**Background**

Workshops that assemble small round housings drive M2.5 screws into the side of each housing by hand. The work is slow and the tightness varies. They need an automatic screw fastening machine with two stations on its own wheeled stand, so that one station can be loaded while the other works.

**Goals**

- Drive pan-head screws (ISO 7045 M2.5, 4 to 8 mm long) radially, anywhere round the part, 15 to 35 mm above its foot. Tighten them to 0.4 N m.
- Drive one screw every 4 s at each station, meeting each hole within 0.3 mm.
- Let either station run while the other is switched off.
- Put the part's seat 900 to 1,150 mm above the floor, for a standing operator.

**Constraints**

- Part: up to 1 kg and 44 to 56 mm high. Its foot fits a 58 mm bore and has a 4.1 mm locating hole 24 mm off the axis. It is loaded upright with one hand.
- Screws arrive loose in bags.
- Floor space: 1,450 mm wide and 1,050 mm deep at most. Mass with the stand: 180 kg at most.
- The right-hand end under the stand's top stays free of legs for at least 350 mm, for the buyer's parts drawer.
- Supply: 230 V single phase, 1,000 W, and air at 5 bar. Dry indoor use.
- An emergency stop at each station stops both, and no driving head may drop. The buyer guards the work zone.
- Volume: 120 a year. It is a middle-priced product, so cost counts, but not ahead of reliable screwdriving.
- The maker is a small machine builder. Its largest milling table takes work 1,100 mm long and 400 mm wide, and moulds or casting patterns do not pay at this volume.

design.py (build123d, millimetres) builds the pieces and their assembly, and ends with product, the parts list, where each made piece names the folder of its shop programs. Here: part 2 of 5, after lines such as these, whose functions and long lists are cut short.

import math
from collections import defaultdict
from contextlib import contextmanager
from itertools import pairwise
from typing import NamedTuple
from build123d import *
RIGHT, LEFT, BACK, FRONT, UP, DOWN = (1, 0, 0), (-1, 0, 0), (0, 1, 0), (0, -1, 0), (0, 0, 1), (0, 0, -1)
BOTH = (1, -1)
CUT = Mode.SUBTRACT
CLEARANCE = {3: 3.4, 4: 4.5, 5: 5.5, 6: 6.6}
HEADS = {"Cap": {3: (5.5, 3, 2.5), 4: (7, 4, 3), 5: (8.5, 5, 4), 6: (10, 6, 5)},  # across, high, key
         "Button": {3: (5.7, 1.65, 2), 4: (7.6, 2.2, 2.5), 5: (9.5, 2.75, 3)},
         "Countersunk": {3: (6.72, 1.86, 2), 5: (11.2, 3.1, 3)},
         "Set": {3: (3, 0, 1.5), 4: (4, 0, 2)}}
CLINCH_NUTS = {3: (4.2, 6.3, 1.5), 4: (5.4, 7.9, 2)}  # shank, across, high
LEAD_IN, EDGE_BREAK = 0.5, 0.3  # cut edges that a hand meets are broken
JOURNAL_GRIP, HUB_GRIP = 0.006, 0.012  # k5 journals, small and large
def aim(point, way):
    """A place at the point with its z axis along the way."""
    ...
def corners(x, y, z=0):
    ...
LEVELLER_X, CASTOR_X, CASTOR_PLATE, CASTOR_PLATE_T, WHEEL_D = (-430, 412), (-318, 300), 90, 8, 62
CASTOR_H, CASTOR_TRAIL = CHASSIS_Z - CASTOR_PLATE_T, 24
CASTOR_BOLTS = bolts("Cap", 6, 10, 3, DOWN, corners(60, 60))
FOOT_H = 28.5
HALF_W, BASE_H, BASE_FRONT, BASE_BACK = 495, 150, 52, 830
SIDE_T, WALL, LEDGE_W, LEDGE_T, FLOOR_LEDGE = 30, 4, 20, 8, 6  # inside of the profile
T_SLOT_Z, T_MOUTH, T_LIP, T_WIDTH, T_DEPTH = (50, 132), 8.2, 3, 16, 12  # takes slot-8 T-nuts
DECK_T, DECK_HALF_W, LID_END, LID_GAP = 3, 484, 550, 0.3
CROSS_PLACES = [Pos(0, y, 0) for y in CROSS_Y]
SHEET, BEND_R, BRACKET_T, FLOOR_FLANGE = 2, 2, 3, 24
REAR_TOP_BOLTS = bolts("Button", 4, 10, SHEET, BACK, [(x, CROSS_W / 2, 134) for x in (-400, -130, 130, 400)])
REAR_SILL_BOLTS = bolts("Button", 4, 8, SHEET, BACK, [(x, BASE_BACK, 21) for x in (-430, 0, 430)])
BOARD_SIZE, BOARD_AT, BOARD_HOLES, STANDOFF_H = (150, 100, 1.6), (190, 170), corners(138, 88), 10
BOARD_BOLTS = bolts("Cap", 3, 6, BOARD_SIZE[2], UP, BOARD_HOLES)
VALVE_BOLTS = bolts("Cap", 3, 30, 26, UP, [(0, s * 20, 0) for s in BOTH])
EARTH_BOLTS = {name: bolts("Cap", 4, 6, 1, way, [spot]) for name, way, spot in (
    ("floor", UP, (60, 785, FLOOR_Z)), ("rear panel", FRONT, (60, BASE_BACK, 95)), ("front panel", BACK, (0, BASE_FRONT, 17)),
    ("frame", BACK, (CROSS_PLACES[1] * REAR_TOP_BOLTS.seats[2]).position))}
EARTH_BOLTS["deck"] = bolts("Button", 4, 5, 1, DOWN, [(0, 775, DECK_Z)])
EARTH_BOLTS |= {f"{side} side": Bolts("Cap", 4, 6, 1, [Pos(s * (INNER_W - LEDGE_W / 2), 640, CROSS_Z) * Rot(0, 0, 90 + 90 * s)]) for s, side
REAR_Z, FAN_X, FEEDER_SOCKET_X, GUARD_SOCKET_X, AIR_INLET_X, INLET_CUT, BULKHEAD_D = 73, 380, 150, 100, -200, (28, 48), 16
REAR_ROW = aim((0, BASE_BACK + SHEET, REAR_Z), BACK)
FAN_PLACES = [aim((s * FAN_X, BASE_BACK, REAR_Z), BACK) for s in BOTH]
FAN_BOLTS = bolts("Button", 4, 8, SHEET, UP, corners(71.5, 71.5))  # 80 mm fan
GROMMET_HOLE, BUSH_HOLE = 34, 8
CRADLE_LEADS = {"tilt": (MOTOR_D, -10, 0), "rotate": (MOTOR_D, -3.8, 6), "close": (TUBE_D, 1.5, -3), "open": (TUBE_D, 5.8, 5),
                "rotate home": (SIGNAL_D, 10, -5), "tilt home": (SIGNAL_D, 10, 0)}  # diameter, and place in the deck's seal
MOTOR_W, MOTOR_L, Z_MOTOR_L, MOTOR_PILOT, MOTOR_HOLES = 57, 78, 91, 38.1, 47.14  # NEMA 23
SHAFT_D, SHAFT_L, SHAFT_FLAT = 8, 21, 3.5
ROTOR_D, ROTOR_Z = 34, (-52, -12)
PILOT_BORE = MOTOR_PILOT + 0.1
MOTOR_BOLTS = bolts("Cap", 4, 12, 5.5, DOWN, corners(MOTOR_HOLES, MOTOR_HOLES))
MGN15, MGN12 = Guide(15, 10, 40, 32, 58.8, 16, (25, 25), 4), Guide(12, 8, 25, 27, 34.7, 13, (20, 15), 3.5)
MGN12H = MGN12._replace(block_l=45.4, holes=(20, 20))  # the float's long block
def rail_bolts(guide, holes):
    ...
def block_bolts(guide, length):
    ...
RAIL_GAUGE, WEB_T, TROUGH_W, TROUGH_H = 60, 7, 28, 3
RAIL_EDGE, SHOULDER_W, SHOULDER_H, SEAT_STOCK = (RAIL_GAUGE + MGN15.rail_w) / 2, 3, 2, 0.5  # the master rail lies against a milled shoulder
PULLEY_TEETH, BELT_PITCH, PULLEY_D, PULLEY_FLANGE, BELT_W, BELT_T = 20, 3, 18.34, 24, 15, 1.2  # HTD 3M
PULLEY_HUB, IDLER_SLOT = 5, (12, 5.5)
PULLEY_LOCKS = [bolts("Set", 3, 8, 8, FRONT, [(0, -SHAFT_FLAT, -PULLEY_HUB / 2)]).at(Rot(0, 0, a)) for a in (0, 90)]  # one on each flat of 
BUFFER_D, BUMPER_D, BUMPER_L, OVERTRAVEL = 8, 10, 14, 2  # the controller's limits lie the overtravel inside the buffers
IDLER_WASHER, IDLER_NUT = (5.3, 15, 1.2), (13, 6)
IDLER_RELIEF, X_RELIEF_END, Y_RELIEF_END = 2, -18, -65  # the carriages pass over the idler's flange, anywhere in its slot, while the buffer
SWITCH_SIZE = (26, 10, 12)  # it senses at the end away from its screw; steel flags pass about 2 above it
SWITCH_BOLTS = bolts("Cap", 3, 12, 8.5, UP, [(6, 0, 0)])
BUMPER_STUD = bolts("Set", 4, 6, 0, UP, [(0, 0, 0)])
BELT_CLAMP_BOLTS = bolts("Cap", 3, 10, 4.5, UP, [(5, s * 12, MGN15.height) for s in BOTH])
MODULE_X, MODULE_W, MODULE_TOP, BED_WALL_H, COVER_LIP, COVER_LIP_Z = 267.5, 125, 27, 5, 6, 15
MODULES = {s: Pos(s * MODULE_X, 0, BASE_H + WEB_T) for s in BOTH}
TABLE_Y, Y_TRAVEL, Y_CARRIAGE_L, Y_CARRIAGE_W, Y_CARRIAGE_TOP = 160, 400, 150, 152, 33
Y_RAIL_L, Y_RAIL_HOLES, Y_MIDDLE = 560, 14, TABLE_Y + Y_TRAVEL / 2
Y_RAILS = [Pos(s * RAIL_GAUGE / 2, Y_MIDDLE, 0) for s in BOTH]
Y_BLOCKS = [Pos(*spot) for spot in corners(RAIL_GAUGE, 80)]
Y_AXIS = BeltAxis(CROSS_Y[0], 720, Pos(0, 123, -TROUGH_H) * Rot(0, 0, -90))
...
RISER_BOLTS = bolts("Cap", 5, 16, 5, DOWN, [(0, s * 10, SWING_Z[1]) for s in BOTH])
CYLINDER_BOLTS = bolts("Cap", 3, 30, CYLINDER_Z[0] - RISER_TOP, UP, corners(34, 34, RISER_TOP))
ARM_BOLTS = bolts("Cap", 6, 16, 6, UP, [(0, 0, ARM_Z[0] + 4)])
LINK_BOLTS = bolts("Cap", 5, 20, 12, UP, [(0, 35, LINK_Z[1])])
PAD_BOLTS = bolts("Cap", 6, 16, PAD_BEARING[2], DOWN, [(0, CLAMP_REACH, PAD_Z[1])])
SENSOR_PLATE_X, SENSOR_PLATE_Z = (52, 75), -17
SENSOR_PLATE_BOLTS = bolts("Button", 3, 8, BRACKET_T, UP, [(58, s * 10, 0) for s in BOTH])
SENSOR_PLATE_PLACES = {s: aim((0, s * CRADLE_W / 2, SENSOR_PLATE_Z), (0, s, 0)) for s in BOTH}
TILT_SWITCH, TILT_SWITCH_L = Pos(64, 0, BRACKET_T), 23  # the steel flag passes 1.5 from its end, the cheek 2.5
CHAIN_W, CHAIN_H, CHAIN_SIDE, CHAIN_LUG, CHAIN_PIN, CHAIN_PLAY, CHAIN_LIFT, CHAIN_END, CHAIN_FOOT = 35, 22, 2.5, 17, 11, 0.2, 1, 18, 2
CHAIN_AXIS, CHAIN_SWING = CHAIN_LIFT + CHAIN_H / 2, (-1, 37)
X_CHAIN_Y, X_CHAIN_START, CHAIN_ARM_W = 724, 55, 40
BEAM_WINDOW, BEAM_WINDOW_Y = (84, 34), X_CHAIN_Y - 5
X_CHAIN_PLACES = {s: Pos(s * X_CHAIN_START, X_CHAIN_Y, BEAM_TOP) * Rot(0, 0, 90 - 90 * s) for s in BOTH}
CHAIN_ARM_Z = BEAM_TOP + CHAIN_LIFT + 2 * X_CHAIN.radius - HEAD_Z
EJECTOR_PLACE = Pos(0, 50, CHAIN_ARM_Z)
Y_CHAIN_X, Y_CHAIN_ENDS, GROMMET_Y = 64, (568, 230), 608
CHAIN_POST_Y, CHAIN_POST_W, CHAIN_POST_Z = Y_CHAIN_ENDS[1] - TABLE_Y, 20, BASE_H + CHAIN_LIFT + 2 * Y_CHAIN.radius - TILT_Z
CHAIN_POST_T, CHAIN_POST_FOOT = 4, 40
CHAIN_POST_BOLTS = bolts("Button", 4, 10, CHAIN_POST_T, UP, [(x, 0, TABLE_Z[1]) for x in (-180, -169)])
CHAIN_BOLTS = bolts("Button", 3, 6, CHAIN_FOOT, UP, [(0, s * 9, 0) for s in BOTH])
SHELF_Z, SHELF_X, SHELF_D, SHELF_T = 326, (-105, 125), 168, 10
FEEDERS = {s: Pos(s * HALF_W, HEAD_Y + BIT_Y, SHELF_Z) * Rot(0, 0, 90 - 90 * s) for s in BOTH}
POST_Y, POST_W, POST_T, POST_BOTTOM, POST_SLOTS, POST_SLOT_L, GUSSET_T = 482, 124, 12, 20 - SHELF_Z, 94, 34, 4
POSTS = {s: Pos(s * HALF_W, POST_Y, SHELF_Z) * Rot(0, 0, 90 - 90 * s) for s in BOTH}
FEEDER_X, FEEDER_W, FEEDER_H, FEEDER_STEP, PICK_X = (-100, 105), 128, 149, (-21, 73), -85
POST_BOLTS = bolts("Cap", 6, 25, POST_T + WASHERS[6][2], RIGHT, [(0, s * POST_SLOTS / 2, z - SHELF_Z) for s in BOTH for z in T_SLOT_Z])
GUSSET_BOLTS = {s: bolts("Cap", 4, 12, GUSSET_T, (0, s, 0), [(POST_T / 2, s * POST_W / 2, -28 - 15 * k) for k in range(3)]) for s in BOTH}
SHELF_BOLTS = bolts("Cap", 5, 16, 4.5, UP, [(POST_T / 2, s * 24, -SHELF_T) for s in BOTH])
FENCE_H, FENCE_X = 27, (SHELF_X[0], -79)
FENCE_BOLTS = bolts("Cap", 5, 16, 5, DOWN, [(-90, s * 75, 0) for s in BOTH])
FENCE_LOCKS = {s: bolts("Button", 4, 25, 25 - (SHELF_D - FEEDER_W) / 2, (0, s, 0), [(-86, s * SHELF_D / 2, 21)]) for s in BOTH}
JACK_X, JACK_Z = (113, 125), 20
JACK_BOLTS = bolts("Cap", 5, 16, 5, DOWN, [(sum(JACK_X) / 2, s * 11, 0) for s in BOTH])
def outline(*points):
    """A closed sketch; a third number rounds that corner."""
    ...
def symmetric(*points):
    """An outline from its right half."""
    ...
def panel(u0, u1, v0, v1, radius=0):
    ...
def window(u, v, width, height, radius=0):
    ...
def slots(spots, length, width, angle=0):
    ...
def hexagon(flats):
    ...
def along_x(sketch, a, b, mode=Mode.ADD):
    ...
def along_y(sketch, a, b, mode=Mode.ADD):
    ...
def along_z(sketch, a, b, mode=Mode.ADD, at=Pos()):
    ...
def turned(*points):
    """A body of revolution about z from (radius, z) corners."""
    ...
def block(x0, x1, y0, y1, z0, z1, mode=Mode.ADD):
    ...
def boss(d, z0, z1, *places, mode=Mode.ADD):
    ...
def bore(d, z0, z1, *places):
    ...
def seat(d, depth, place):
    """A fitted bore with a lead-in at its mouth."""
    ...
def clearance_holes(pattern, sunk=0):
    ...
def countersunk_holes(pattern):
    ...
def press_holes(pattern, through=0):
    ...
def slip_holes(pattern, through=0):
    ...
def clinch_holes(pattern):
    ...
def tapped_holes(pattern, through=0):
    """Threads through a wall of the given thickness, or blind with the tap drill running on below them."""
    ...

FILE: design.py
def make_rear_panel():
    with BuildPart() as rear:
        along_y(panel(-HALF_W, HALF_W, 0, BASE_H - 0.5, 2), BASE_BACK, BASE_BACK + SHEET)
        for pattern in (REAR_TOP_BOLTS.at(CROSS_PLACES[-1]), REAR_SILL_BOLTS, FAN_BOLTS.at(*FAN_PLACES)):
            clearance_holes(pattern)
        along_z(slots([(s * FAN_X + x, 0) for s in BOTH for x in range(-28, 29, 8)], 60, 5, 90), -SHEET, 0, CUT, REAR_ROW)
        along_z(window(0, 0, *INLET_CUT, 2), -SHEET, 0, CUT, REAR_ROW)
        bore(BULKHEAD_D + 0.2, -SHEET, 0, *[Pos(x, 0, 0) * REAR_ROW for x in (FEEDER_SOCKET_X, -FEEDER_SOCKET_X, GUARD_SOCKET_X, -GUARD_SOCKET_X, AIR_INLET_X)])
        clinch_holes(EARTH_BOLTS["rear panel"])
    return rear.part


def make_controller_board():
    with BuildPart() as board:
        along_z(window(0, 0, *BOARD_SIZE[:2]), 0, BOARD_SIZE[2])
        bore(3.2, 0, BOARD_SIZE[2], *BOARD_BOLTS.seats)
    return board.part


# ================================================================ Y modules
def belt_axis_holes(axis, frame):
    """Motor seat, idler slot and home switch in the web of a belt axis"""
    motor = frame * Pos(0, axis.motor, -WEB_T)
    bore(PILOT_BORE, 0, WEB_T, motor)
    along_z(slots([(0, axis.idler)], *IDLER_SLOT, 90), -WEB_T, 0, CUT, frame)
    for pattern in (MOTOR_BOLTS.at(motor), SWITCH_BOLTS.at(frame * axis.switch)):
        tapped_holes(pattern, WEB_T)


def idler_relief(length, end):
    """A shallow pocket under a carriage, open toward the idler"""
    along_z(panel(-TROUGH_W / 2, TROUGH_W / 2, -length, end, 6), MGN15.height, MGN15.height + IDLER_RELIEF, CUT)


def make_y_bed():
    half = MODULE_W / 2
    with BuildPart() as bed:
        along_y(symmetric((half, -WEB_T), (half, BED_WALL_H, 1), (half - WALL, BED_WALL_H, 1), (half - WALL, 0, 1),
                          (TROUGH_W / 2, 0), (TROUGH_W / 2, -TROUGH_H)), BASE_FRONT, BASE_BACK)
        block(RAIL_EDGE, RAIL_EDGE + SHOULDER_W, Y_MIDDLE - Y_RAIL_L / 2, Y_MIDDLE + Y_RAIL_L / 2, 0, SHOULDER_H)
        belt_axis_holes(Y_AXIS, Pos())
        for pair in Y_STOPS:
            tapped_holes(Y_STOP_BOLTS.at(*pair), WEB_T)
        bore(BUSH_HOLE, -WEB_T, 0, Pos(*Y_LEAD_HOLE, 0))
        tapped_holes(rail_bolts(MGN15, Y_RAIL_HOLES).at(*Y_RAILS), WEB_T)
        clearance_holes(BED_BOLTS.at(*CROSS_PLACES))
        tapped_holes(BED_END_BOLTS.at(*END_PLATE_PLACES))
    return bed.part


def make_y_stop_block():
    width, depth, height = Y_STOP_SIZE
    with BuildPart() as stop:
        block(-width / 2, width / 2, -depth, 0, 0, height)
        clearance_holes(Y_STOP_BOLTS, sunk=height)
        tapped_holes(BUMPER_STUD.at(Y_BUMPER))
    return stop.part


def make_y_cover():
    half = MODULE_W / 2
    with BuildPart() as cover:
        along_y(symmetric((half - COVER_LIP, MODULE_TOP - 2.5, 1), (half - COVER_LIP, COVER_LIP_Z, 1), (half, COVER_LIP_Z, 1), (half, MODULE_TOP, 2)),
                BASE_FRONT, BASE_BACK)
        tapped_holes(COVER_END_BOLTS.at(*END_PLATE_PLACES))
    return cover.part


def make_y_end_plate():
    with BuildPart() as plate:
        along_y(panel(-MODULE_W / 2, MODULE_W / 2, 0.3 - WEB_T, MODULE_TOP, 2), -SHEET, 0)
        clearance_holes(BED_END_BOLTS)
        clearance_holes(COVER_END_BOLTS)
    return plate.part


def make_y_carriage():
    """Its wings dip under the cover's lips and rise outside them to carry the table."""
    half, under, over = Y_CARRIAGE_W / 2, BED_WALL_H + 1, MODULE_TOP - 3.5
    with BuildPart() as carriage:
        along_y(symmetric((48, MGN15.height), (48, under), (half, under), (half, Y_CARRIAGE_TOP), (half - 12, Y_CARRIAGE_TOP),
                          (half - 12, COVER_LIP_Z - 1), (55, COVER_LIP_Z - 1), (55, over)), -Y_CARRIAGE_L / 2, Y_CARRIAGE_L / 2)
        idler_relief(Y_CARRIAGE_L, Y_RELIEF_END)
        clearance_holes(block_bolts(MGN15, 8).at(*Y_BLOCKS), sunk=3)
        clearance_holes(BELT_CLAMP_BOLTS, sunk=3)
        tapped_holes(TABLE_BOLTS)
        tapped_holes(Y_FLAG_BOLTS, over - MGN15.height)
    return carriage.part


# ================================================================ columns and beam
def column(side):
    """Hollow extrusion that carries the wiring; its screws bear on the inner wall, through holes in the outer one."""
    inner, outer = side * HALF_W, side * (HALF_W + COLUMN_T)
    with BuildPart() as post:
        along_z(outline((inner, COLUMN_Y[0]), (outer, COLUMN_Y[0], 2), (outer, COLUMN_Y[1], 2), (inner, COLUMN_Y[1])), 0, BEAM_TOP)
        for y0, y1 in COLUMN_CHAMBERS:
            along_z(panel(inner + side * COLUMN_WALL, outer - side * WALL, y0, y1, 1), 0, BEAM_TOP, CUT)
        for z in DUCT_Z:
            along_x(window(DUCT_Y, z, DUCT_W, DUCT_H, 6), inner, inner + side * COLUMN_WALL, CUT)
        clearance_holes(COLUMN_BOLTS[side], sunk=COLUMN_T)
        clearance_holes(BEAM_BOLTS[side], sunk=COLUMN_T)
        slip_holes(COLUMN_DOWELS[side], COLUMN_WALL)
        tapped_holes(BUMPER_STUD.at(*COLUMN_BUMPERS[side]), COLUMN_WALL)
        tapped_holes(X_COVER_BOLTS[side], COLUMN_END)
        tapped_holes(COLUMN_CAP_BOLTS.at(COLUMN_CAP_PLACES[side]))
        if side < 0:
            tapped_holes(REGULATOR_BOLTS.at(REGULATOR_PLACE), COLUMN_END)
    return post.part


def make_right_column():
    return column(1)


def make_left_column():
    return column(-1)


def make_beam():
    """H section: rails and belts ahead of the web, motors and wiring behind it."""
    inside, ribs, web_back = BEAM_H / 2 - WALL, BEAM_H / 2 - BEAM_RIB, BEAM_SEAT_Y + WEB_T
    with BuildPart() as beam:
        block(-HALF_W, HALF_W, COLUMN_Y[0], BEAM_BACK, BEAM_TOP - BEAM_H, BEAM_TOP)
        for y0, y1, half in ((COLUMN_Y[0], BEAM_SEAT_Y, inside), (BEAM_SEAT_Y, BEAM_SEAT_Y + TROUGH_H, TROUGH_W / 2),
                             (web_back, BEAM_BACK, ribs), (web_back + BEAM_RIB, BEAM_BACK - 17, inside)):
            block(-HALF_W, HALF_W, y0, y1, BEAM_Z - half, BEAM_Z + half, CUT)
        block(-HALF_W, HALF_W, BEAM_SEAT_Y - SHOULDER_H, BEAM_SEAT_Y, BEAM_Z + RAIL_EDGE, BEAM_Z + RAIL_EDGE + SHOULDER_W)
        along_z(window(0, BEAM_WINDOW_Y, *BEAM_WINDOW, 6), BEAM_TOP - WALL, BEAM_TOP, CUT)
        tapped_holes(rail_bolts(MGN15, X_RAIL_HOLES).at(*X_RAILS).at(BEAM_FRAMES[1]), WEB_T)
        tapped_holes(X_STOP_BOLTS.at(BEAM_FRAMES[1]), WEB_T)
        tapped_holes(BEAM_COVER_BOLTS)
        for s in BOTH:
            belt_axis_holes(X_AXES[s], BEAM_FRAMES[s])
            bore(BUSH_HOLE, -WEB_T, 0, aim((s * X_LEAD_HOLE[0], BEAM_SEAT_Y, X_LEAD_HOLE[1]), FRONT))
            tapped_holes(BEAM_BOLTS[s])
            tapped_holes(CHAIN_BOLTS.at(X_CHAIN_PLACES[s]), WALL)
    return beam.part


def make_x_stop_block():
    """Stands between the rails, and keeps the heads far enough apart for their hoses"""
    with BuildPart() as stop:
        along_y(symmetric((22, 0), (22, X_STOP_BOLTS.grip), (13, X_STOP_BOLTS.grip), (13, 32)), -X_STOP_FACE, X_STOP_FACE)
        clearance_holes(X_STOP_BOLTS)
        tapped_holes(BUMPER_STUD.at(*X_BUMPERS).at(Pos(), Rot(0, 0, 180)))
    return stop.part


def make_beam_cover():
    face, back, half = COLUMN_Y[0] - X_COVER_T, COLUMN_Y[0], X_COVER_H / 2
    inside, (low, high) = face + X_COVER_WALL, X_COVER_RIB
    upper = [(face, half - 12, 20), (face + 4, half, 2), (back, half), (back, half - 3), (face + 6, half - 3), (inside, half - 12),
             (inside, high), (back, high), (back, low), (inside, low)]
    with BuildPart() as cover:
        along_x(outline(*[(y, BEAM_Z + z, *r) for y, z, *r in upper], *[(y, BEAM_Z - z, *r) for y, z, *r in reversed(upper)]),
                -HALF_W - COLUMN_T, HALF_W + COLUMN_T)
        for s in BOTH:
            clearance_holes(X_COVER_BOLTS[s])
    return cover.part


def make_beam_rear_cover():
    with BuildPart() as cover:
        along_y(window(0, BEAM_Z, 2 * HALF_W - 2, BEAM_H, 2), BEAM_BACK, BEAM_BACK + SHEET)
        along_y(slots([(s * x, BEAM_Z) for s in BOTH for x in range(380, 421, 10)], 50, 4, 90), BEAM_BACK, BEAM_BACK + SHEET, CUT)
        clearance_holes(BEAM_COVER_BOLTS)
    return cover.part


def make_column_cap():
    with BuildPart() as cap:
        along_z(window(0, 0, COLUMN_T, COLUMN_Y[1] - COLUMN_Y[0], 2), 0, SHEET)
        clearance_holes(COLUMN_CAP_BOLTS)
    return cap.part


def make_x_carriage():
    """A plate on the two blocks, with four lugs that reach out above and below the beam cover."""
    half, face, screws = X_CARRIAGE_L / 2, MGN15.height + 14, block_bolts(MGN15, 12).at(*X_RAILS)
    with BuildPart() as carriage:
        along_y(symmetric((46, MGN15.height), (46, 46), (55, 46), (55, X_CARRIAGE_TOP), (X_COVER_H / 2 + 1, X_CARRIAGE_TOP), (X_COVER_H / 2 + 1, face)), -half, half)
        block(-55, 55, -20, 20, MGN15.height + screws.grip, X_CARRIAGE_TOP, CUT)
        for s in BOTH:  # reliefs over pulley and idler
            along_z(window(0, s * 43, TROUGH_W, 40, 6), MGN15.height, MGN15.height + 6, CUT)
            tapped_holes(X_FLAG_BOLTS[s])
        idler_relief(X_CARRIAGE_L, X_RELIEF_END)
        clearance_holes(screws)
        clearance_holes(BELT_CLAMP_BOLTS, sunk=10)
        tapped_holes(HEAD_BOLTS.at(BEAM_FRAMES[1].inverse() * Pos(0, HEAD_Y, HEAD_Z)), 14)
    return carriage.part


# ================================================================ heads
def make_z_back_plate():
    (relief, lead), top = BACK_PLATE_TAPER, HEAD_H - 3
    with BuildPart() as plate:
        along_y(symmetric((HOOD_INSIDE, 0), (HOOD_INSIDE, top - lead), (HOOD_INSIDE - relief, top)), 0, BACK_PLATE_T)
        along_y(window(-28, 268, 24, 56, 6), 0, BACK_PLATE_T, CUT)  # cable window
        for pattern in (HEAD_BOLTS, FOOT_PLATE_BOLTS, THRUST_BLOCK_BOLTS, MOTOR_PLATE_BOLTS):
            clearance_holes(pattern, sunk=5)
        for pattern in (rail_bolts(MGN12, Z_RAIL_HOLES).at(Z_RAIL), SWITCH_BOLTS.at(Z_SWITCH), CHAIN_ARM_BOLTS):
            tapped_holes(pattern, BACK_PLATE_T)
        for pattern in (FOOT_PLATE_DOWELS, THRUST_BLOCK_DOWELS, MOTOR_PLATE_DOWELS, Z_RAIL_DOWELS):
            press_holes(pattern, BACK_PLATE_T)
        for s in BOTH:
            tapped_holes(HOOD_BOLTS[s])
    return plate.part


def make_z_foot_plate():
    """The rib carries the depth stop back to a third screw, above the other two; the bearing floats in its seat"""
    with BuildPart() as plate:
        along_z(outline((-50, 0), (-50, -57, 2), (-36, -57, 2), (-36, -44, 6), (34, -44, 4), (34, 0)), *FOOT_PLATE_Z)
        block(-50, FOOT_RIB[0], -42, 0, FOOT_PLATE_Z[1], FOOT_RIB[1])
        seat(FOOT_BEARING[1], FOOT_BEARING[2] + 0.5, SCREW_AXIS * Pos(0, 0, FOOT_PLATE_Z[1]))
        bore(15, *FOOT_PLATE_Z, SCREW_AXIS)
        bore(4, *FOOT_PLATE_Z, Pos(*DEPTH_STOP, 0))  # M4 for the depth stop
        tapped_holes(FOOT_PLATE_BOLTS)
        slip_holes(FOOT_PLATE_DOWELS)
    return plate.part


def make_z_bearing_block():
    top = THRUST_BLOCK_Z[1] - CAP_NIP
    with BuildPart() as housing:
        along_z(outline((SCREW_X - 20, 0), (SCREW_X - 20, -46, 3), (SCREW_X + 20, -46, 3), (SCREW_X + 20, 0)), THRUST_BLOCK_Z[0], top)
        seat(THRUST_BEARING[1], THRUST_BEARING[2] - CAP_NIP, SCREW_AXIS * Pos(0, 0, top))
        bore(17, *THRUST_BLOCK_Z, SCREW_AXIS)
        tapped_holes(THRUST_BLOCK_BOLTS)
        slip_holes(THRUST_BLOCK_DOWELS)
        tapped_holes(THRUST_CAP_BOLTS)
    return housing.part


def make_z_bearing_cap():
    with BuildPart() as cap:
        along_z(window(SCREW_X, SCREW_Y, 40, 30, 4), THRUST_BLOCK_Z[1], THRUST_BLOCK_Z[1] + THRUST_CAP_BOLTS.grip)
        bore(18, THRUST_BLOCK_Z[1], COUPLING_Z[0], SCREW_AXIS)
        clearance_holes(THRUST_CAP_BOLTS)
    return cap.part


def make_z_motor_plate():
    top = SCREW_AXIS * Pos(0, 0, MOTOR_PLATE_Z[1])
    with BuildPart() as plate:
        along_z(outline((SCREW_X - 30, 0), (SCREW_X - 30, -59, 3), (SCREW_X + 30, -59, 3), (SCREW_X + 30, 0)), *MOTOR_PLATE_Z)
        seat(PILOT_BORE, PLATE_T, top)
        tapped_holes(MOTOR_BOLTS.at(top * Rot(180, 0, 0)), PLATE_T)
        tapped_holes(BUMPER_STUD.at(Z_BUFFER), PLATE_T)
        tapped_holes(MOTOR_PLATE_BOLTS)
        slip_holes(MOTOR_PLATE_DOWELS)
    return plate.part


def make_z_nut_block():
    (low, high), top = NUT_BLOCK_Z, MOTOR_PLATE_Z[0] - BUMPER_L
    with BuildPart() as carrier:
        along_y(outline((-37, low), (43, low), (43, high), (NUT_BLOCK_WALL, high), (NUT_BLOCK_WALL, top), (-37, top)), SLIDE_Y, -MGN12.height)
        seat(BALL_NUT_D + 0.1, high - low, SCREW_AXIS * Pos(0, 0, high))
        clearance_holes(block_bolts(MGN12, 30).at(*Z_BLOCKS), sunk=8)
        tapped_holes(BALL_NUT_BOLTS.at(SCREW_AXIS))
        tapped_holes(SLIDE_BOLTS)
        tapped_holes(Z_FLAG_BOLTS.at(Z_FLAG_PLACE))
    return carrier.part


def make_z_home_flag():
    width, foot, height = Z_FLAG_SIZE
    with BuildPart() as flag:
        along_x(outline((-foot, 0), (0, 0, BEND_R + HOOD_T), (0, height), (-HOOD_T, height), (-HOOD_T, HOOD_T, BEND_R), (-foot, HOOD_T)), -width / 2, width / 2)
        clearance_holes(Z_FLAG_BOLTS)
    return flag.part

def make_z_slide_plate():
    """The ear on its left lands on the depth stop's buffer."""
    low, high = NUT_BLOCK_Z
    with BuildPart() as plate:
        along_y(outline((-30, FLOAT_STOP_Z[0]), (30, FLOAT_STOP_Z[0]), (30, low, 6), (43, low), (43, high), (-49, high), (-49, EAR_Z), (-30, EAR_Z, 6)),
                SLIDE_FACE, SLIDE_Y)
        clearance_holes(SLIDE_BOLTS, sunk=4)
        clearance_holes(FLOAT_STOP_BOLTS, sunk=4)
        tapped_holes(rail_bolts(MGN12, 3).at(FLOAT_RAIL), PLATE_T)
        press_holes(FLOAT_END_PIN, PLATE_T)
    return plate.part


def make_float_stop():
    with BuildPart() as lug:
        block(11, 30, FLOAT_FACE - 2, SLIDE_FACE, *FLOAT_STOP_Z)
        clearance_holes(SPRING_BOLTS)
        tapped_holes(FLOAT_STOP_BOLTS)
    return lug.part


def make_float_plate():
    """The lower end of the slot in its back meets the stop pin at the end of the float's travel."""
    width, depth = FLOAT_SLOT
    length, bottom = width + FLOAT_TRAVEL, FLOAT_PIN_Z - FLOAT_END_PIN.d / 2 - FLOAT_TRAVEL
    with BuildPart() as plate:
        along_y(symmetric((7, 4), (7, SEAT_Z[0], 3.5), (FLOAT_W / 2, SEAT_Z[0]), (FLOAT_W / 2, 100)), FLOAT_FACE, FLOAT_Y)
        along_y(slots([(FLOAT_PIN_X, bottom + length / 2)], length, width, 90), FLOAT_Y - depth, FLOAT_Y, CUT)
        clearance_holes(block_bolts(MGN12H, 8).at(FLOAT_BLOCK), sunk=4)
        clearance_holes(SEAT_BOLTS)
        clearance_holes(COLLAR_BOLTS)
        tapped_holes(HANGER_BOLTS, PLATE_T)
        tapped_holes(SPRING_BOLTS)
        press_holes(COLLAR_DOWELS, PLATE_T)
        press_holes(HANGER_DOWELS, PLATE_T)
    return plate.part


def make_screwdriver_seat():
    with BuildPart() as plate:
        along_z(symmetric((FLOAT_W / 2, BIT_Y - 24, 6), (FLOAT_W / 2, FLOAT_FACE)), *SEAT_Z)
        bore(25, *SEAT_Z, Pos(0, BIT_Y, 0))
        tapped_holes(SEAT_BOLTS)
    return plate.part


def make_screwdriver_clamp():
    with BuildPart() as collar:
        along_z(symmetric((10, BIT_Y - 28), (10, BIT_Y - 18, 2.5), (24, BIT_Y - 13, 4), (24, FLOAT_FACE)), *COLLAR_Z)
        seat(NECK_D, COLLAR_Z[1] - COLLAR_Z[0], Pos(0, BIT_Y, COLLAR_Z[1]))
        block(-SLIT / 2, SLIT / 2, BIT_Y - 28, BIT_Y, *COLLAR_Z, CUT)
        tapped_holes(COLLAR_BOLTS)
        slip_holes(COLLAR_DOWELS)
        clearance_holes(PINCH_BOLTS)
        tapped_holes(PINCH_BOLTS, 8)
    return collar.part


def make_nozzle_hanger():
    low, high = HANGER_Z
    with BuildPart() as hanger:
        along_x(outline((FLOAT_FACE, 40), (FLOAT_FACE - PLATE_T, 40), (FLOAT_FACE - PLATE_T, high, 6), (BIT_Y - 12, high), (BIT_Y - 12, low), (FLOAT_FACE, low, 10)),
                -HANGER_W / 2, HANGER_W / 2)
        seat(NOZZLE_SHANK, NOZZLE_SHANK_L + GUIDE_FLANGE + 0.15, aim((0, BIT_Y, low), DOWN))
        bore(BIT_SHANK + 0.5, low, high, Pos(0, BIT_Y, 0))
        clearance_holes(HANGER_BOLTS, sunk=4)
        slip_holes(HANGER_DOWELS, PLATE_T)
        tapped_holes(NOZZLE_LOCK, 7)
    return hanger.part


def make_nozzle():
    """Body of the vacuum nozzle: the sleeve slides in its nose, and its spring lies in the chamber behind."""
    shoulder, rim, shank, nose, chamber = HANGER_Z[0], NOZZLE_D / 2, (NOZZLE_SHANK - 0.02) / 2, SLEEVE_D / 2, NOZZLE_BORE / 2
    with BuildPart() as nozzle:
        turned((nose, NOZZLE_END), (5, NOZZLE_END), (rim, NOZZLE_END + 4), (rim, shoulder), (shank, shoulder), (shank, NOZZLE_TOP - LEAD_IN), (shank - LEAD_IN, NOZZLE_TOP),
               (chamber + LEAD_IN, NOZZLE_TOP), (chamber, NOZZLE_TOP - LEAD_IN), (chamber, SLEEVE_COLLAR_Z[0]), (nose, SLEEVE_COLLAR_Z[0]))
        for port in NOZZLE_PORTS:
            along_z(window(0, 0, 24, 24), 0, 2, CUT, port)
            bore(5, -NOZZLE_FLATS / 2, 0, port)  # M5 port
    return nozzle.part


def make_suction_sleeve():
    """Takes the whole head against a shoulder, ahead of the bit, and slides back as the screw goes in. The bit draws out through it."""
    (low, high), (mouth, depth), stem, collar, hole = SLEEVE_COLLAR_Z, HEAD_POCKET, (SLEEVE_D - SLEEVE_PLAY) / 2, NOZZLE_BORE / 2 - 0.1, SLEEVE_BORE / 2
    with BuildPart() as sleeve:
        turned((mouth / 2 + 0.3, TIP_Z), (stem - 0.1, TIP_Z), (stem, TIP_Z + LEAD_IN), (stem, low), (collar, low), (collar, high), (hole, high),
               (hole, TIP_Z + depth), (mouth / 2, TIP_Z + depth), (mouth / 2, TIP_Z + 0.3))
    return sleeve.part


def make_bit_guide():
    """Closes the nozzle and holds the O-ring; its nose centres the spring and ends the sleeve's travel"""
    top, step_z, end = NOZZLE_TOP + GUIDE_FLANGE, NOZZLE_TOP - GUIDE_SPIGOT, SLEEVE_COLLAR_Z[1] + SLEEVE_TRAVEL
    hole, spigot, flange = SLEEVE_BORE / 2, (NOZZLE_BORE - 0.03) / 2, NOZZLE_SHANK / 2 - 0.2
    with BuildPart() as guide:
        turned((hole, end), (3.2, end), (3.2, step_z), (spigot - 0.2, step_z), (spigot, step_z + LEAD_IN), (spigot, NOZZLE_TOP), (flange, NOZZLE_TOP), (flange, top),
               (SEAL_D / 2, top), (SEAL_D / 2, top - SEAL_DEPTH), (hole, top - SEAL_DEPTH))
    return guide.part


def coil_spring(d, wire, length):
    with BuildPart() as spring:
        boss(d, 0, length)
        bore(d - 2 * wire, 0, length)
    return spring.part


def make_float_spring():
    return coil_spring(SPRING_D, SPRING_WIRE, SPRING_FITTED)


def make_sleeve_spring():
    return coil_spring(SLEEVE_SPRING_D, SLEEVE_SPRING_WIRE, SLEEVE_SPRING_FITTED)


def make_head_cover():
    lip = HEAD_H - HOOD_LIP
    with BuildPart() as hood:
        along_x(outline((HEAD_FRONT, 0), (HEAD_FRONT + HOOD_T, 0), (HEAD_FRONT + HOOD_T, HEAD_H - HOOD_T, HOOD_R), (HEAD_BACK - HOOD_T, HEAD_H - HOOD_T, BEND_R),
                        (HEAD_BACK - HOOD_T, lip), (HEAD_BACK, lip), (HEAD_BACK, HEAD_H, BEND_R + HOOD_T), (HEAD_FRONT, HEAD_H, HOOD_R + HOOD_T)),
                -HOOD_INSIDE, HOOD_INSIDE)
        for width, height in (HOOD_SLOT, HOOD_NOTCH):
            along_y(window(0, 0, width, 2 * height, 2), HEAD_FRONT, HEAD_FRONT + HOOD_T, CUT)
    return hood.part


def make_outer_cover_side():
    with BuildPart() as cheek:
        along_x(outline((HEAD_FRONT, 0), (BACK_PLATE_T, 0), (BACK_PLATE_T, OVERHANG_Z, 12), (HEAD_BACK, OVERHANG_Z),
                        (HEAD_BACK, HEAD_H, BEND_R + HOOD_T), (HEAD_FRONT, HEAD_H, HOOD_R + HOOD_T)), 0, HOOD_T)
        clearance_holes(HOOD_BOLTS[1].at(Pos(-HOOD_INSIDE, 0, 0)))
    return cheek.part


def make_inner_cover_side():
    with BuildPart() as cheek:
        add(make_outer_cover_side())
        bore(HOSE_HOLE_D, 0, HOOD_T, aim((0, *HOSE_HOLE), RIGHT))
    return cheek.part


def make_chain_arm():
    reach = X_CHAIN_Y - HEAD_Y
    with BuildPart() as arm:
        along_x(outline((BACK_PLATE_T, OVERHANG_Z + 2), (BACK_PLATE_T + BRACKET_T, OVERHANG_Z + 2), (BACK_PLATE_T + BRACKET_T, CHAIN_ARM_Z - BRACKET_T, BRACKET_T),
                        (reach + 17, CHAIN_ARM_Z - BRACKET_T), (reach + 17, CHAIN_ARM_Z), (BACK_PLATE_T, CHAIN_ARM_Z, 2 * BRACKET_T)),
                -CHAIN_ARM_W / 2, CHAIN_ARM_W / 2)
        for s in BOTH:  # narrowed to the bracket, so that the links swing free
            along_z(window(s * CHAIN_ARM_W / 2, reach, CHAIN_ARM_W - 20, 46, 3), CHAIN_ARM_Z - BRACKET_T, CHAIN_ARM_Z, CUT)
        clearance_holes(CHAIN_ARM_BOLTS)
        tapped_holes(CHAIN_BOLTS.at(Pos(0, reach, CHAIN_ARM_Z)), BRACKET_T)
        tapped_holes(VALVE_BOLTS.at(EJECTOR_PLACE), BRACKET_T)
    return arm.part


# ================================================================ cradles
def make_table():
    with BuildPart() as table:
        along_z(panel(*TABLE_X, -TABLE_D / 2, TABLE_D / 2, 6), *TABLE_Z)
        bore(5, *TABLE_Z, *[Pos(x, y, 0) for x, y in TABLE_GRID])  # M5 fixture holes
        clearance_holes(TABLE_BOLTS.at(CRADLES[1].inverse() * MODULES[1] * Pos(0, TABLE_Y, 0)), sunk=5)
        clearance_holes(INNER_UPRIGHT_BOLTS, sunk=5)
        tapped_holes(OUTER_UPRIGHT_BOLTS)
        press_holes(INNER_UPRIGHT_DOWELS, TABLE_Z[1] - TABLE_Z[0])
        press_holes(OUTER_UPRIGHT_DOWELS)
        tapped_holes(CHAIN_POST_BOLTS.at(*[Pos(0, s * CHAIN_POST_Y, 0) for s in BOTH]), TABLE_Z[1] - TABLE_Z[0])
    return table.part


def chamfered_plate(bottom, top, corner):
    return symmetric((CRADLE_W / 2, bottom), (CRADLE_W / 2, top - corner), (CRADLE_W / 2 - corner, top))


def make_inner_upright():
    mouth = aim((INNER_UPRIGHT_X[0], 0, 0), LEFT)
    with BuildPart() as upright:
        along_x(chamfered_plate(TABLE_Z[1], 32, 1), *INNER_UPRIGHT_X)
        seat(REDUCER_PILOT, 3, mouth)
        bore(21, -12, 0, mouth)
        countersunk_holes(REDUCER_BOLTS.at(REDUCER_PLACE))
        bore(3, -12, 0, *[Pos(0, s * 10, -38) * mouth for s in BOTH])  # spare M3 holes
        tapped_holes(TILT_STOP_BOLTS, 12)
        tapped_holes(INNER_UPRIGHT_BOLTS)
        slip_holes(INNER_UPRIGHT_DOWELS)
    return upright.part


def make_outer_upright():
    mouth = aim((OUTER_UPRIGHT_X[1], 0, 0), RIGHT)
    with BuildPart() as upright:
        along_x(chamfered_plate(TABLE_Z[0] - 2, CHEEK_TOP + 2, 8), *OUTER_UPRIGHT_X)
        seat(*PIVOT_BEARING[1:], mouth)
        bore(21, -12, 0, mouth)
        tapped_holes(PIVOT_BOLTS, 12)
        clearance_holes(OUTER_UPRIGHT_BOLTS, sunk=7)
        slip_holes(OUTER_UPRIGHT_DOWELS)
        tapped_holes(SENSOR_PLATE_BOLTS.at(*SENSOR_PLATE_PLACES.values()))
    return upright.part


def make_inner_cheek():
    """Keyed to the reducer's shaft; the lug under its boss meets the stop screw just past the range."""
    back, face = INNER_CHEEK_X
    with BuildPart() as cheek:
        along_x(chamfered_plate(SWING_Z[0], CHEEK_TOP, 8), back, face)
        along_x(symmetric((26, -22, 10), (26, -7), (15, -7, 6), (15, 15, 14)), BOSS_X, back)  # lug
        block(face - REBATE, face, -CRADLE_W / 2, CRADLE_W / 2, *SWING_Z, CUT)
        seat(REDUCER_SHAFT, face - BOSS_X, aim((BOSS_X, 0, 0), LEFT))
        block(BOSS_X, face, 0, KEYWAY_TO, -KEY_W / 2, KEY_W / 2, CUT)
        clearance_holes(INNER_CHEEK_BOLTS, sunk=4)
        slip_holes(INNER_CHEEK_DOWELS, face - back - REBATE)
        tapped_holes(SHAFT_LOCK, CHEEK_TOP)
    return cheek.part


def make_outer_cheek():
    face, back = OUTER_CHEEK_X
    with BuildPart() as cheek:
        along_x(chamfered_plate(SWING_Z[0], CHEEK_TOP, 8), face, back)
        block(face, face + REBATE, -CRADLE_W / 2, CRADLE_W / 2, *SWING_Z, CUT)
        seat(PIVOT_BEARING[0], back - face, aim((back, 0, 0), RIGHT))
        clearance_holes(OUTER_CHEEK_BOLTS, sunk=4)
        slip_holes(OUTER_CHEEK_DOWELS, back - face - REBATE)
        tapped_holes(PIN_LOCK, CHEEK_TOP)
    return cheek.part


def make_pivot_pin():
    journal, stub = (PIVOT_BEARING[0] + JOURNAL_GRIP) / 2, (PIVOT_BEARING[0] - 0.02) / 2
    start, shoulder, end = OUTER_CHEEK_X[0], OUTER_UPRIGHT_X[1] - PIVOT_BEARING[2], OUTER_UPRIGHT_X[1]
    with BuildPart() as pin:
        turned((0, start), (stub - LEAD_IN, start), (stub, start + LEAD_IN), (stub, OUTER_CHEEK_X[1]), (6.5, OUTER_CHEEK_X[1]), (6.5, shoulder),
               (journal, shoulder), (journal, end - LEAD_IN), (journal - LEAD_IN, end), (0, end))
    return pin.part


def make_swing_plate():
    with BuildPart() as plate:
        block(INNER_CHEEK_X[1] - REBATE, OUTER_CHEEK_X[0] + REBATE, -CRADLE_W / 2, CRADLE_W / 2, *SWING_Z)
        seat(*HUB_BEARING[1:], Pos(0, 0, SWING_Z[1]))
        seat(PILOT_BORE, 10, aim((0, 0, SWING_Z[0]), DOWN))
        tapped_holes(HUB_BEARING_BOLTS, 10)
        tapped_holes(MOTOR_BOLTS.at(Pos(0, 0, SWING_Z[0])), 10)
        tapped_holes(SWITCH_BOLTS.at(ROTATE_SWITCH), 10)
        clearance_holes(RISER_BOLTS.at(CLAMP_AXIS), sunk=5)
        tapped_holes(INNER_CHEEK_BOLTS)
        tapped_holes(OUTER_CHEEK_BOLTS)
        press_holes(INNER_CHEEK_DOWELS)
        press_holes(OUTER_CHEEK_DOWELS)
    return plate.part


def make_nest_hub():
    """Its bearing takes thrust and tilting moment alone; the motor only turns it, through a flexible coupling on a stub."""
    journal, shoulder, spigot, neck = (HUB_BEARING[0] + HUB_GRIP) / 2, SWING_Z[1], (HUB_SPIGOT - 0.1) / 2, HUB_NECK / 2
    end, chamber, roof = shoulder - HUB_BEARING[2], HUB_CHAMBER[0] / 2, HUB_CHAMBER[1]
    with BuildPart() as hub:
        turned((chamber, end), (journal - LEAD_IN, end), (journal, end + LEAD_IN), (journal, shoulder), (neck, shoulder), (neck, HUB_FLANGE_Z),
               (HUB_FLANGE_D / 2, HUB_FLANGE_Z), (HUB_FLANGE_D / 2, NEST_Z[0]), (spigot, NEST_Z[0]), (spigot, HUB_TOP - LEAD_IN), (spigot - LEAD_IN, HUB_TOP),
               (SHAFT_D / 2, HUB_TOP), (SHAFT_D / 2, roof), (chamber, roof))
        bore(8, 0, neck, aim((0, 0, HUB_COUPLING_Z + 4), FRONT))  # the key reaches the coupling's lower screw here
        tapped_holes(NEST_BOLTS, NEST_Z[0] - HUB_FLANGE_Z)
        tapped_holes(HOME_FLAG_BOLTS, NEST_Z[0] - HUB_FLANGE_Z)
        press_holes(NEST_KEY, NEST_Z[0] - HUB_FLANGE_Z)
        for lock in HUB_LOCKS:
            tapped_holes(lock, 10)
    return hub.part


def make_nest():
    (low, high), rim, pocket, socket = NEST_Z, NEST_D / 2, NEST_POCKET[0] / 2, HUB_SPIGOT / 2
    with BuildPart() as nest:
        turned((socket, low + LEAD_IN), (socket + LEAD_IN, low), (rim, low), (rim, high - 1), (rim - 1, high), (pocket + 1, high), (pocket, high - 1),
               (pocket, high - NEST_POCKET[1]), (NEST_HOLE / 2, high - NEST_POCKET[1]), (NEST_HOLE / 2, HUB_TOP + 0.5), (socket, HUB_TOP + 0.5))
        clearance_holes(NEST_BOLTS, sunk=6)
        slip_holes(NEST_KEY, high - low)
    return nest.part


def make_clamp_riser():
    with BuildPart() as riser:
        along_z(window(0, 0, RISER_W, RISER_W, 1), SWING_Z[1], RISER_TOP)
        tapped_holes(RISER_BOLTS)
        tapped_holes(CYLINDER_BOLTS)
    return riser.part


def make_clamp_arm():
    """The groove underneath keys it to the flats of the piston rod."""
    low, high = ARM_Z
    with BuildPart() as arm:
        along_x(outline((-11, low), (-6, low), (-6, low + 4), (6, low + 4), (6, low), (25, low), (25, LINK_Z[1]), (ARM_END, LINK_Z[1]), (ARM_END, high), (-11, high)), -9, 9)
        clearance_holes(ARM_BOLTS, sunk=6)
        clearance_holes(LINK_BOLTS, sunk=14)
    return arm.part


def make_clamp_link():
    low, high = LINK_Z
    with BuildPart() as link:
        along_x(outline((25, low), (CLAMP_REACH + 10, low), (CLAMP_REACH + 10, high + 7), (ARM_END, high + 7), (ARM_END, high), (25, high)), -8, 8)
        boss(9.5, PAD_Z[1], low, Pos(0, CLAMP_REACH, 0))
        tapped_holes(LINK_BOLTS, high - low)
        tapped_holes(PAD_BOLTS, high + 7 - PAD_Z[1])
    return link.part


def make_clamp_pad():
    (low, high), rim, pocket = PAD_Z, PAD_D / 2, (PAD_BEARING[1] + 0.06) / 2
    with BuildPart() as pad:
        turned((6, low), (rim - 1, low), (rim, low + 1), (rim, high), (pocket + LEAD_IN, high), (pocket, high - LEAD_IN),
               (pocket, high - PAD_BEARING[2]), (6, high - PAD_BEARING[2]))
    return pad.part


def make_sensor_plate():
    with BuildPart() as plate:
        along_z(panel(*SENSOR_PLATE_X, -16, 16, 1.5), 0, BRACKET_T)
        clearance_holes(SENSOR_PLATE_BOLTS)
        tapped_holes(SWITCH_BOLTS.at(TILT_SWITCH), BRACKET_T)
    return plate.part


def make_chain_post():
    edge, foot, tip, wall = TABLE_X[0], TABLE_Z[1], Y_CHAIN_X - NEST_X - CHAIN_W / 2, CHAIN_POST_T
    with BuildPart() as post:
        along_y(outline((edge + CHAIN_POST_FOOT, foot), (edge + CHAIN_POST_FOOT, foot + wall), (edge + wall, foot + wall, wall), (edge + wall, CHAIN_POST_Z, 2 * wall),
                        (tip, CHAIN_POST_Z), (tip, CHAIN_POST_Z - wall), (edge, CHAIN_POST_Z - wall, wall), (edge, foot, 2 * wall)),
                -CHAIN_POST_W / 2, CHAIN_POST_W / 2)
        clearance_holes(CHAIN_POST_BOLTS)
        tapped_holes(CHAIN_BOLTS.at(Pos(Y_CHAIN_X - NEST_X, 0, CHAIN_POST_Z) * Rot(0, 0, 90)), wall)
    return post.part


# ================================================================ feeder brackets
def make_feeder_post():
    with BuildPart() as post:
        block(0, POST_T, -POST_W / 2, POST_W / 2, POST_BOTTOM, -SHELF_T)
        along_x(slots([(place.position.Y, place.position.Z) for place in POST_BOLTS.seats], POST_SLOT_L, CLEARANCE[6], 90), 0, POST_T, CUT)
        for s in BOTH:
            tapped_holes(GUSSET_BOLTS[s])
            tapped_holes(SHELF_BOLTS.at(POSTS[s].inverse() * FEEDERS[s]))
    return post.part


def make_feeder_gusset():
    with BuildPart() as gusset:
        along_y(outline((0, -SHELF_T), (0, -68), (26, -68), (77, -38), (77, -SHELF_T)), 0, GUSSET_T)
        clearance_holes(GUSSET_BOLTS[1].at(Pos(0, -POST_W / 2, 0)))
    return gusset.part


def make_feeder_shelf():
    with BuildPart() as shelf:
        along_z(panel(*SHELF_X, -SHELF_D / 2, SHELF_D / 2, 2), -SHELF_T, 0)
        for pattern in (SHELF_BOLTS, FENCE_BOLTS, JACK_BOLTS):
            clearance_holes(pattern, sunk=6)
    return shelf.part


def make_feeder_fence():
    """The jack screw pushes the feeder's nose into it, and two side screws pinch it."""
    with BuildPart() as fence:
        along_z(panel(*FENCE_X, -SHELF_D / 2, SHELF_D / 2, 2), 0, FENCE_H)
        along_z(panel(FEEDER_X[0], 0, -FEEDER_W / 2 - 0.2, FEEDER_W / 2 + 0.2), 0, FENCE_H, CUT)
        bore(10, 0, FENCE_H, *[Pos(FEEDER_X[0] + 5, s * FEEDER_W / 2, 0) for s in BOTH])  # corner reliefs
        tapped_holes(FENCE_BOLTS)
        for lock in FENCE_LOCKS.values():
            tapped_holes(lock, (SHELF_D - FEEDER_W) / 2)
    return fence.part


def make_feeder_jack_block():
    with BuildPart() as jack:
        along_x(symmetric((18, 0), (18, 30, 5)), *JACK_X)
        bore(6, *JACK_X, aim((0, 0, JACK_Z), RIGHT))  # M6
        tapped_holes(JACK_BOLTS)
    return jack.part


# ================================================================ standard parts
def make_screw(kind, d, length):
    across, high, key = HEADS[kind][d]
    crown = {"Cap": [(across / 2, 0), (across / 2, 0.9 * high), (0.45 * across, high)], "Set": [],
             "Button": [(across / 2, 0), (across / 2, 0.15 * high), (0.45 * across, 0.4 * high), (0.24 * across, high)]}[kind]
    with BuildPart() as screw:
        turned((0, -length), (d / 2, -length), (d / 2, 0), *crown, (0, high))
        along_z(hexagon(key), high - 0.45 * d, high, CUT)
    return screw.part


def make_countersunk_screw(d, length):
    across, high, key = HEADS["Countersunk"][d]
    with BuildPart() as screw:
        turned((0, -length), (d / 2, -length), (d / 2, -high), (across / 2, 0), (0, 0))
        along_z(hexagon(key), -0.45 * d, 0, CUT)
    return screw.part


def make_dowel(d, length):
    with BuildPart() as pin:
        turned((0, 0), (0.4 * d, 0), (d / 2, 0.1 * d), (d / 2, length - 0.1 * d), (0.4 * d, length), (0, length))
    return pin.part


def make_nut(d, flats, high):
    with BuildPart() as nut:
        along_z(hexagon(flats), 0, high)
        bore(d, 0, high)
    return nut.part


def make_ring(inside, outside, high):
    with BuildPart() as ring:
        boss(outside, 0, high)
        bore(inside, 0, high)
    return ring.part


def make_inner_ring(inside, outside, width):
    return make_ring(inside, inside + 0.32 * (outside - inside), width)


def make_outer_ring(inside, outside, width):
    return make_ring(inside + 0.32 * (outside - inside) + 0.1, outside, width)


def make_o_ring():
    with BuildPart() as ring:
        Torus(BIT_SHANK / 2 + 0.5, 0.5)
    return ring.part


def make_t_nut():
    with BuildPart() as nut:
        block(-9, 9, -7.5, 7.5, -10, -T_LIP)
        block(-9, 9, -3.9, 3.9, -T_LIP, -1)
        bore(6, -10, -1)
    return nut.part


def make_clinch_nut(d):
    shank, across, high = CLINCH_NUTS[d]
    with BuildPart() as nut:
        turned((d / 2, -0.9), (shank / 2, -0.9), (shank / 2, 0), (across / 2, 0), (across / 2, high), (d / 2, high))
    return nut.part


def make_idler_nut():
    across, high = IDLER_NUT
    with BuildPart() as nut:
        along_z(window(0, 0, across, across, 1), -high, 0)
        bore(5, -high, 0)
    return nut.part


def make_grommet(hole, wall):
    with BuildPart() as grommet:
        turned((hole / 2 - 2, -1.5), (hole / 2 + 1, -1.5), (hole / 2 + 1, 0), (hole / 2, 0), (hole / 2, wall), (hole / 2 + 2, wall),
               (hole / 2 + 2, wall + 1.5), (hole / 2 - 2, wall + 1.5))
    return grommet.part


def make_deck_seal():
    with BuildPart() as seal:
        add(make_grommet(GROMMET_HOLE, DECK_T))
        boss(GROMMET_HOLE, 0, DECK_T)
        for d, across, back in CRADLE_LEADS.values():
            bore(d, 0, DECK_T, Pos(across, back, 0))
    return seal.part


def make_edge_strip(width, height):
    with BuildPart() as strip:
        along_z(window(0, 0, width, height, 6), 0, WALL)
        for z in (-1, WALL):
            along_z(window(0, 0, width + 2, height + 2, 7), z, z + 1)
        along_z(window(0, 0, width - 2, height - 2, 5), -1, WALL + 1, CUT)
    return strip.part


# ================================================================ feet and castors
def make_castor_fork():
    axle = WHEEL_D / 2 - CASTOR_H
    with BuildPart() as fork:
        along_z(window(0, 0, 76, 76, 6), -3, 0)
        boss(52, -12, -3)
        along_x(outline((24, -12), (-34, -12), (-CASTOR_TRAIL - 10, axle - 8, 6), (-CASTOR_TRAIL + 8, axle - 8, 6), (24, -26)), -19, 19)
        block(-16, 16, -40, 30, -CASTOR_H, -16, CUT)
        along_x(outline((-30, -12), (-78, -15), (-78, -18), (-30, -16)), -16, 16)  # brake pedal
        boss(8, -21, 21, aim((0, -CASTOR_TRAIL, axle), RIGHT))
        clearance_holes(CASTOR_BOLTS)
    return fork.part


def make_castor_wheel():
    with BuildPart() as wheel:
        turned((4.05, -15), (WHEEL_D / 2, -15, 6), (WHEEL_D / 2, 15, 6), (4.05, 15))
    return wheel.part


def make_leveller_pad():
    with BuildPart() as pad:
        turned((0, 0), (35, 0), (35, 7), (15, 26), (0, 26))
    return pad.part


def make_leveller_stud():
    with BuildPart() as stud:
        along_z(hexagon(19), 26, 38)
        boss(12, 38, 200)
    return stud.part


def make_base_foot():
    with BuildPart() as foot:
        turned((0, 6 - FOOT_H), (20, 6 - FOOT_H), (20, -17), (9, -12), (9, 0), (4, 0), (4, 12), (0, 12))
    return foot.part


def make_base_foot_pad():
    with BuildPart() as pad:
        boss(38, -FOOT_H, 6 - FOOT_H)
    return pad.part

# ================================================================ drives
def make_stepper(length):
    """Flange face on z = 0, plug toward -y; the corners are fluted for the screws."""
    flange = MOTOR_BOLTS.grip
    with BuildPart() as motor:
        along_z(window(0, 0, MOTOR_W, MOTOR_W, 4), -length, 0)
        for x, y, _ in corners(MOTOR_W, MOTOR_W):
            along_z(window(x, y, 19, 19, 4.5), -length, -flange, CUT)
        for z in (-12, 20 - length):  # seams of the end bells
            with Locations(*[Rot(0, 0, a) * Pos(MOTOR_W / 2, 0, z) for a in range(0, 360, 90)]):
                Box(1, MOTOR_W, 0.8, mode=CUT)
        boss(MOTOR_PILOT, 0, 1.6)
        block(-8, 8, -MOTOR_W / 2 - 6, -MOTOR_W / 2, 4 - length, 16 - length)
        bore(SHAFT_D + 0.1, -60, 2)
        bore(ROTOR_D + 0.3, ROTOR_Z[0] - 0.1, ROTOR_Z[1] + 0.1)
        bore(5, -flange, 0, *[Pos(*spot) for spot in corners(MOTOR_HOLES, MOTOR_HOLES)])
    return motor.part


def make_rotor():
    with BuildPart() as rotor:
        boss(SHAFT_D, -59, SHAFT_L)
        boss(ROTOR_D, *ROTOR_Z)
        block(-4, 4, -SHAFT_D, -SHAFT_FLAT, 2, SHAFT_L, CUT)
        block(SHAFT_FLAT, SHAFT_D, -4, 4, 2, SHAFT_L, CUT)
    return rotor.part


def make_reducer_housing():
    with BuildPart() as housing:
        along_z(window(0, 0, REDUCER_W, REDUCER_W, 4), -REDUCER_FLANGE, 0)
        along_z(window(0, 0, REDUCER_W, REDUCER_W, 5), -REDUCER_L, 22 - REDUCER_L)
        turned((0, 2.5), (REDUCER_PILOT / 2 - 0.01, 2.5), (REDUCER_PILOT / 2 - 0.01, 0), (28, 0), (28, -22), (24, -22), (24, -43), (29, -43), (29, -56), (27, -60),
               (27, 10 - REDUCER_L), (0, 10 - REDUCER_L))
        bore(REDUCER_SHAFT + 0.1, -REDUCER_L, 2.5)
        bore(CARRIER_D + 2, CARRIER_Z[0] - 0.1, CARRIER_Z[1] + 0.1)
        bore(PILOT_BORE, -REDUCER_L, 2 - REDUCER_L)
        tapped_holes(REDUCER_BOLTS, REDUCER_FLANGE)
        tapped_holes(MOTOR_BOLTS.at(Pos(0, 0, -REDUCER_L)))
    return housing.part


def make_reducer_shaft():
    with BuildPart() as shaft:
        boss(REDUCER_SHAFT - 0.01, CARRIER_Z[1], REDUCER_SHAFT_L)
        boss(CARRIER_D, *CARRIER_Z)
        bore(SUN_D + 0.2, *CARRIER_Z)
        block(0, 9, 0.01 - KEY_W / 2, KEY_W / 2 - 0.01, 6.5, 31.5)
    return shaft.part


def make_reducer_sun():
    with BuildPart() as sun:
        boss(REDUCER_SHAFT, 3 - REDUCER_L, CARRIER_Z[0] - 1)
        boss(SUN_D, CARRIER_Z[0] - 1, CARRIER_Z[1] - 1)
        bore(SHAFT_D, -REDUCER_L, SHAFT_L + 1 - REDUCER_L)
    return sun.part


def flanged_wheel(hole):
    with BuildPart() as wheel:
        boss(PULLEY_D, 0, BELT_W + 1)
        boss(PULLEY_FLANGE, -1, 0, Pos(), Pos(0, 0, BELT_W + 2))
        bore(hole, -1, BELT_W + 2)
    return wheel.part


def make_pulley():
    with BuildPart() as pulley:
        add(flanged_wheel(SHAFT_D))
        bore(1.9, 0, BELT_W + 1, *PolarLocations(PULLEY_D / 2 - 0.3, PULLEY_TEETH).locations)
        boss(PULLEY_FLANGE, -PULLEY_HUB, 0)
        bore(SHAFT_D, -PULLEY_HUB, 0)
        for lock in PULLEY_LOCKS:
            bore(lock.d, 0, PULLEY_FLANGE / 2, *lock.seats)
    return pulley.part


def make_belt(axis):
    """The backing only."""
    span = axis.motor - axis.idler + PULLEY_D
    middle = [(0, (axis.motor + axis.idler) / 2)]
    with BuildPart() as belt:
        along_z(slots(middle, span + 2 * BELT_T, PULLEY_D + 2 * BELT_T, 90), 0.5, 0.5 + BELT_W)
        along_z(slots(middle, span, PULLEY_D, 90), 0.5, 0.5 + BELT_W, CUT)
    return belt.part


def make_belt_clamp():
    with BuildPart() as clamp:
        block(1, 13.4, -18, 18, -2.2, MGN15.height)
        block(PULLEY_D / 2, PULLEY_D / 2 + BELT_T, -18, 18, 0.3, MGN15.height, CUT)
        tapped_holes(BELT_CLAMP_BOLTS)
    return clamp.part


def rail_section(guide, play=0):
    half, top = guide.rail_w / 2 + play, guide.rail_h + play
    race = guide.rail_h - 2.5
    return symmetric((half, 0), (half, race - 1), (half - 1, race), (half, race + 1), (half, top))


def make_rail(guide, length, holes):
    with BuildPart() as rail:
        along_y(rail_section(guide), -length / 2, length / 2)
        clearance_holes(rail_bolts(guide, holes), sunk=5)
    return rail.part


def make_guide_block(guide):
    with BuildPart() as runner:
        block(-guide.block_w / 2, guide.block_w / 2, -guide.block_l / 2, guide.block_l / 2, guide.height / 4, guide.height)
        along_y(rail_section(guide, 0.03), -guide.block_l / 2, guide.block_l / 2, CUT)
        tapped_holes(block_bolts(guide, 8), guide.hole_depth)
    return runner.part


def make_buffer(d, length, stud):
    with BuildPart() as buffer:
        boss(d, 0, length)
        boss(stud.d, -stud.length, 0)
    return buffer.part


def make_depth_buffer():
    with BuildPart() as buffer:
        boss(BUFFER_D, 0, DEPTH_BUFFER[0])
        bore(4, 0, DEPTH_BUFFER[1])
    return buffer.part


def make_home_switch(length):
    with BuildPart() as switch:
        along_z(window(0, 0, length, SWITCH_SIZE[1], 1), 0, SWITCH_SIZE[2])
        clearance_holes(SWITCH_BOLTS, sunk=4)
    return switch.part


def make_ball_screw():
    with BuildPart() as screw:
        boss(SCREW_D - 1, FOOT_PLATE_Z[1] + 1, THRUST_BLOCK_Z[1] - THRUST_BEARING[2])
        boss(SCREW_D, FOOT_PLATE_Z[1] + 2, THRUST_BLOCK_Z[0])
        boss(SHAFT_D, FOOT_PLATE_Z[0] + 1, MOTOR_PLATE_Z[1] - SHAFT_L - 1)
        boss(FOOT_BEARING[0] + JOURNAL_GRIP, FOOT_PLATE_Z[1] - FOOT_BEARING[2], FOOT_PLATE_Z[1] + 1)
    return screw.part


def make_ball_nut():
    low, high = NUT_BLOCK_Z
    with BuildPart() as nut:
        boss(40, high, high + BALL_NUT_FLANGE)
        block(-20, 20, -15, 15, high, high + BALL_NUT_FLANGE, Mode.INTERSECT)
        boss(BALL_NUT_D, low, high)
        bore(SCREW_D + 0.1, low, high + BALL_NUT_FLANGE)
        clearance_holes(BALL_NUT_BOLTS)
    return nut.part


def make_lock_nut():
    with BuildPart() as nut:
        boss(11.5, 0, 3)
        along_z(hexagon(12), 3, 6.5)
        bore(SHAFT_D, 0, 6.5)
    return nut.part


def chain_sides(start, end, wedge, eye=True, pin=True):
    """Both side plates of a link: half-lapped, with the eye at start and the pin at end; wedge is the room to bend toward +z."""
    half, outside, inside, gap = CHAIN_H / 2, CHAIN_W / 2, CHAIN_W / 2 - CHAIN_SIDE, CHAIN_PLAY
    lap = (outside + inside) / 2
    plate = outline((start + gap, -half), (end - gap, -half), (end - gap, 0), (end - gap - wedge, half), (start + gap + wedge, half), (start + gap, 0))
    for s in BOTH:
        along_y(plate, s * inside, s * outside)
        rear, front = (aim((x, 0, 0), (0, s, 0)) for x in (start, end))
        if eye:
            bore(CHAIN_LUG + 2 * gap, inside, lap + gap / 2, rear)
            boss(CHAIN_LUG, lap + gap / 2, outside, rear)
            bore(CHAIN_PIN + gap, inside, outside, rear)
        if pin:
            bore(CHAIN_LUG + 2 * gap, lap - gap / 2, outside, front)
            boss(CHAIN_LUG, inside, lap - gap / 2, front)
            boss(CHAIN_PIN, inside, outside, front)


def make_chain_link(chain):
    half, wedge = CHAIN_H / 2, CHAIN_H / 2 * math.tan(math.radians(CHAIN_SWING[1] / 2))
    with BuildPart() as link:
        chain_sides(0, chain.pitch, wedge)
        block(0.1 * chain.pitch, 0.9 * chain.pitch, -CHAIN_W / 2, CHAIN_W / 2, -half, 2 - half)
        block(chain.pitch / 2 - 5, chain.pitch / 2 + 5, -CHAIN_W / 2, CHAIN_W / 2, half - 2, half)
    return link.part
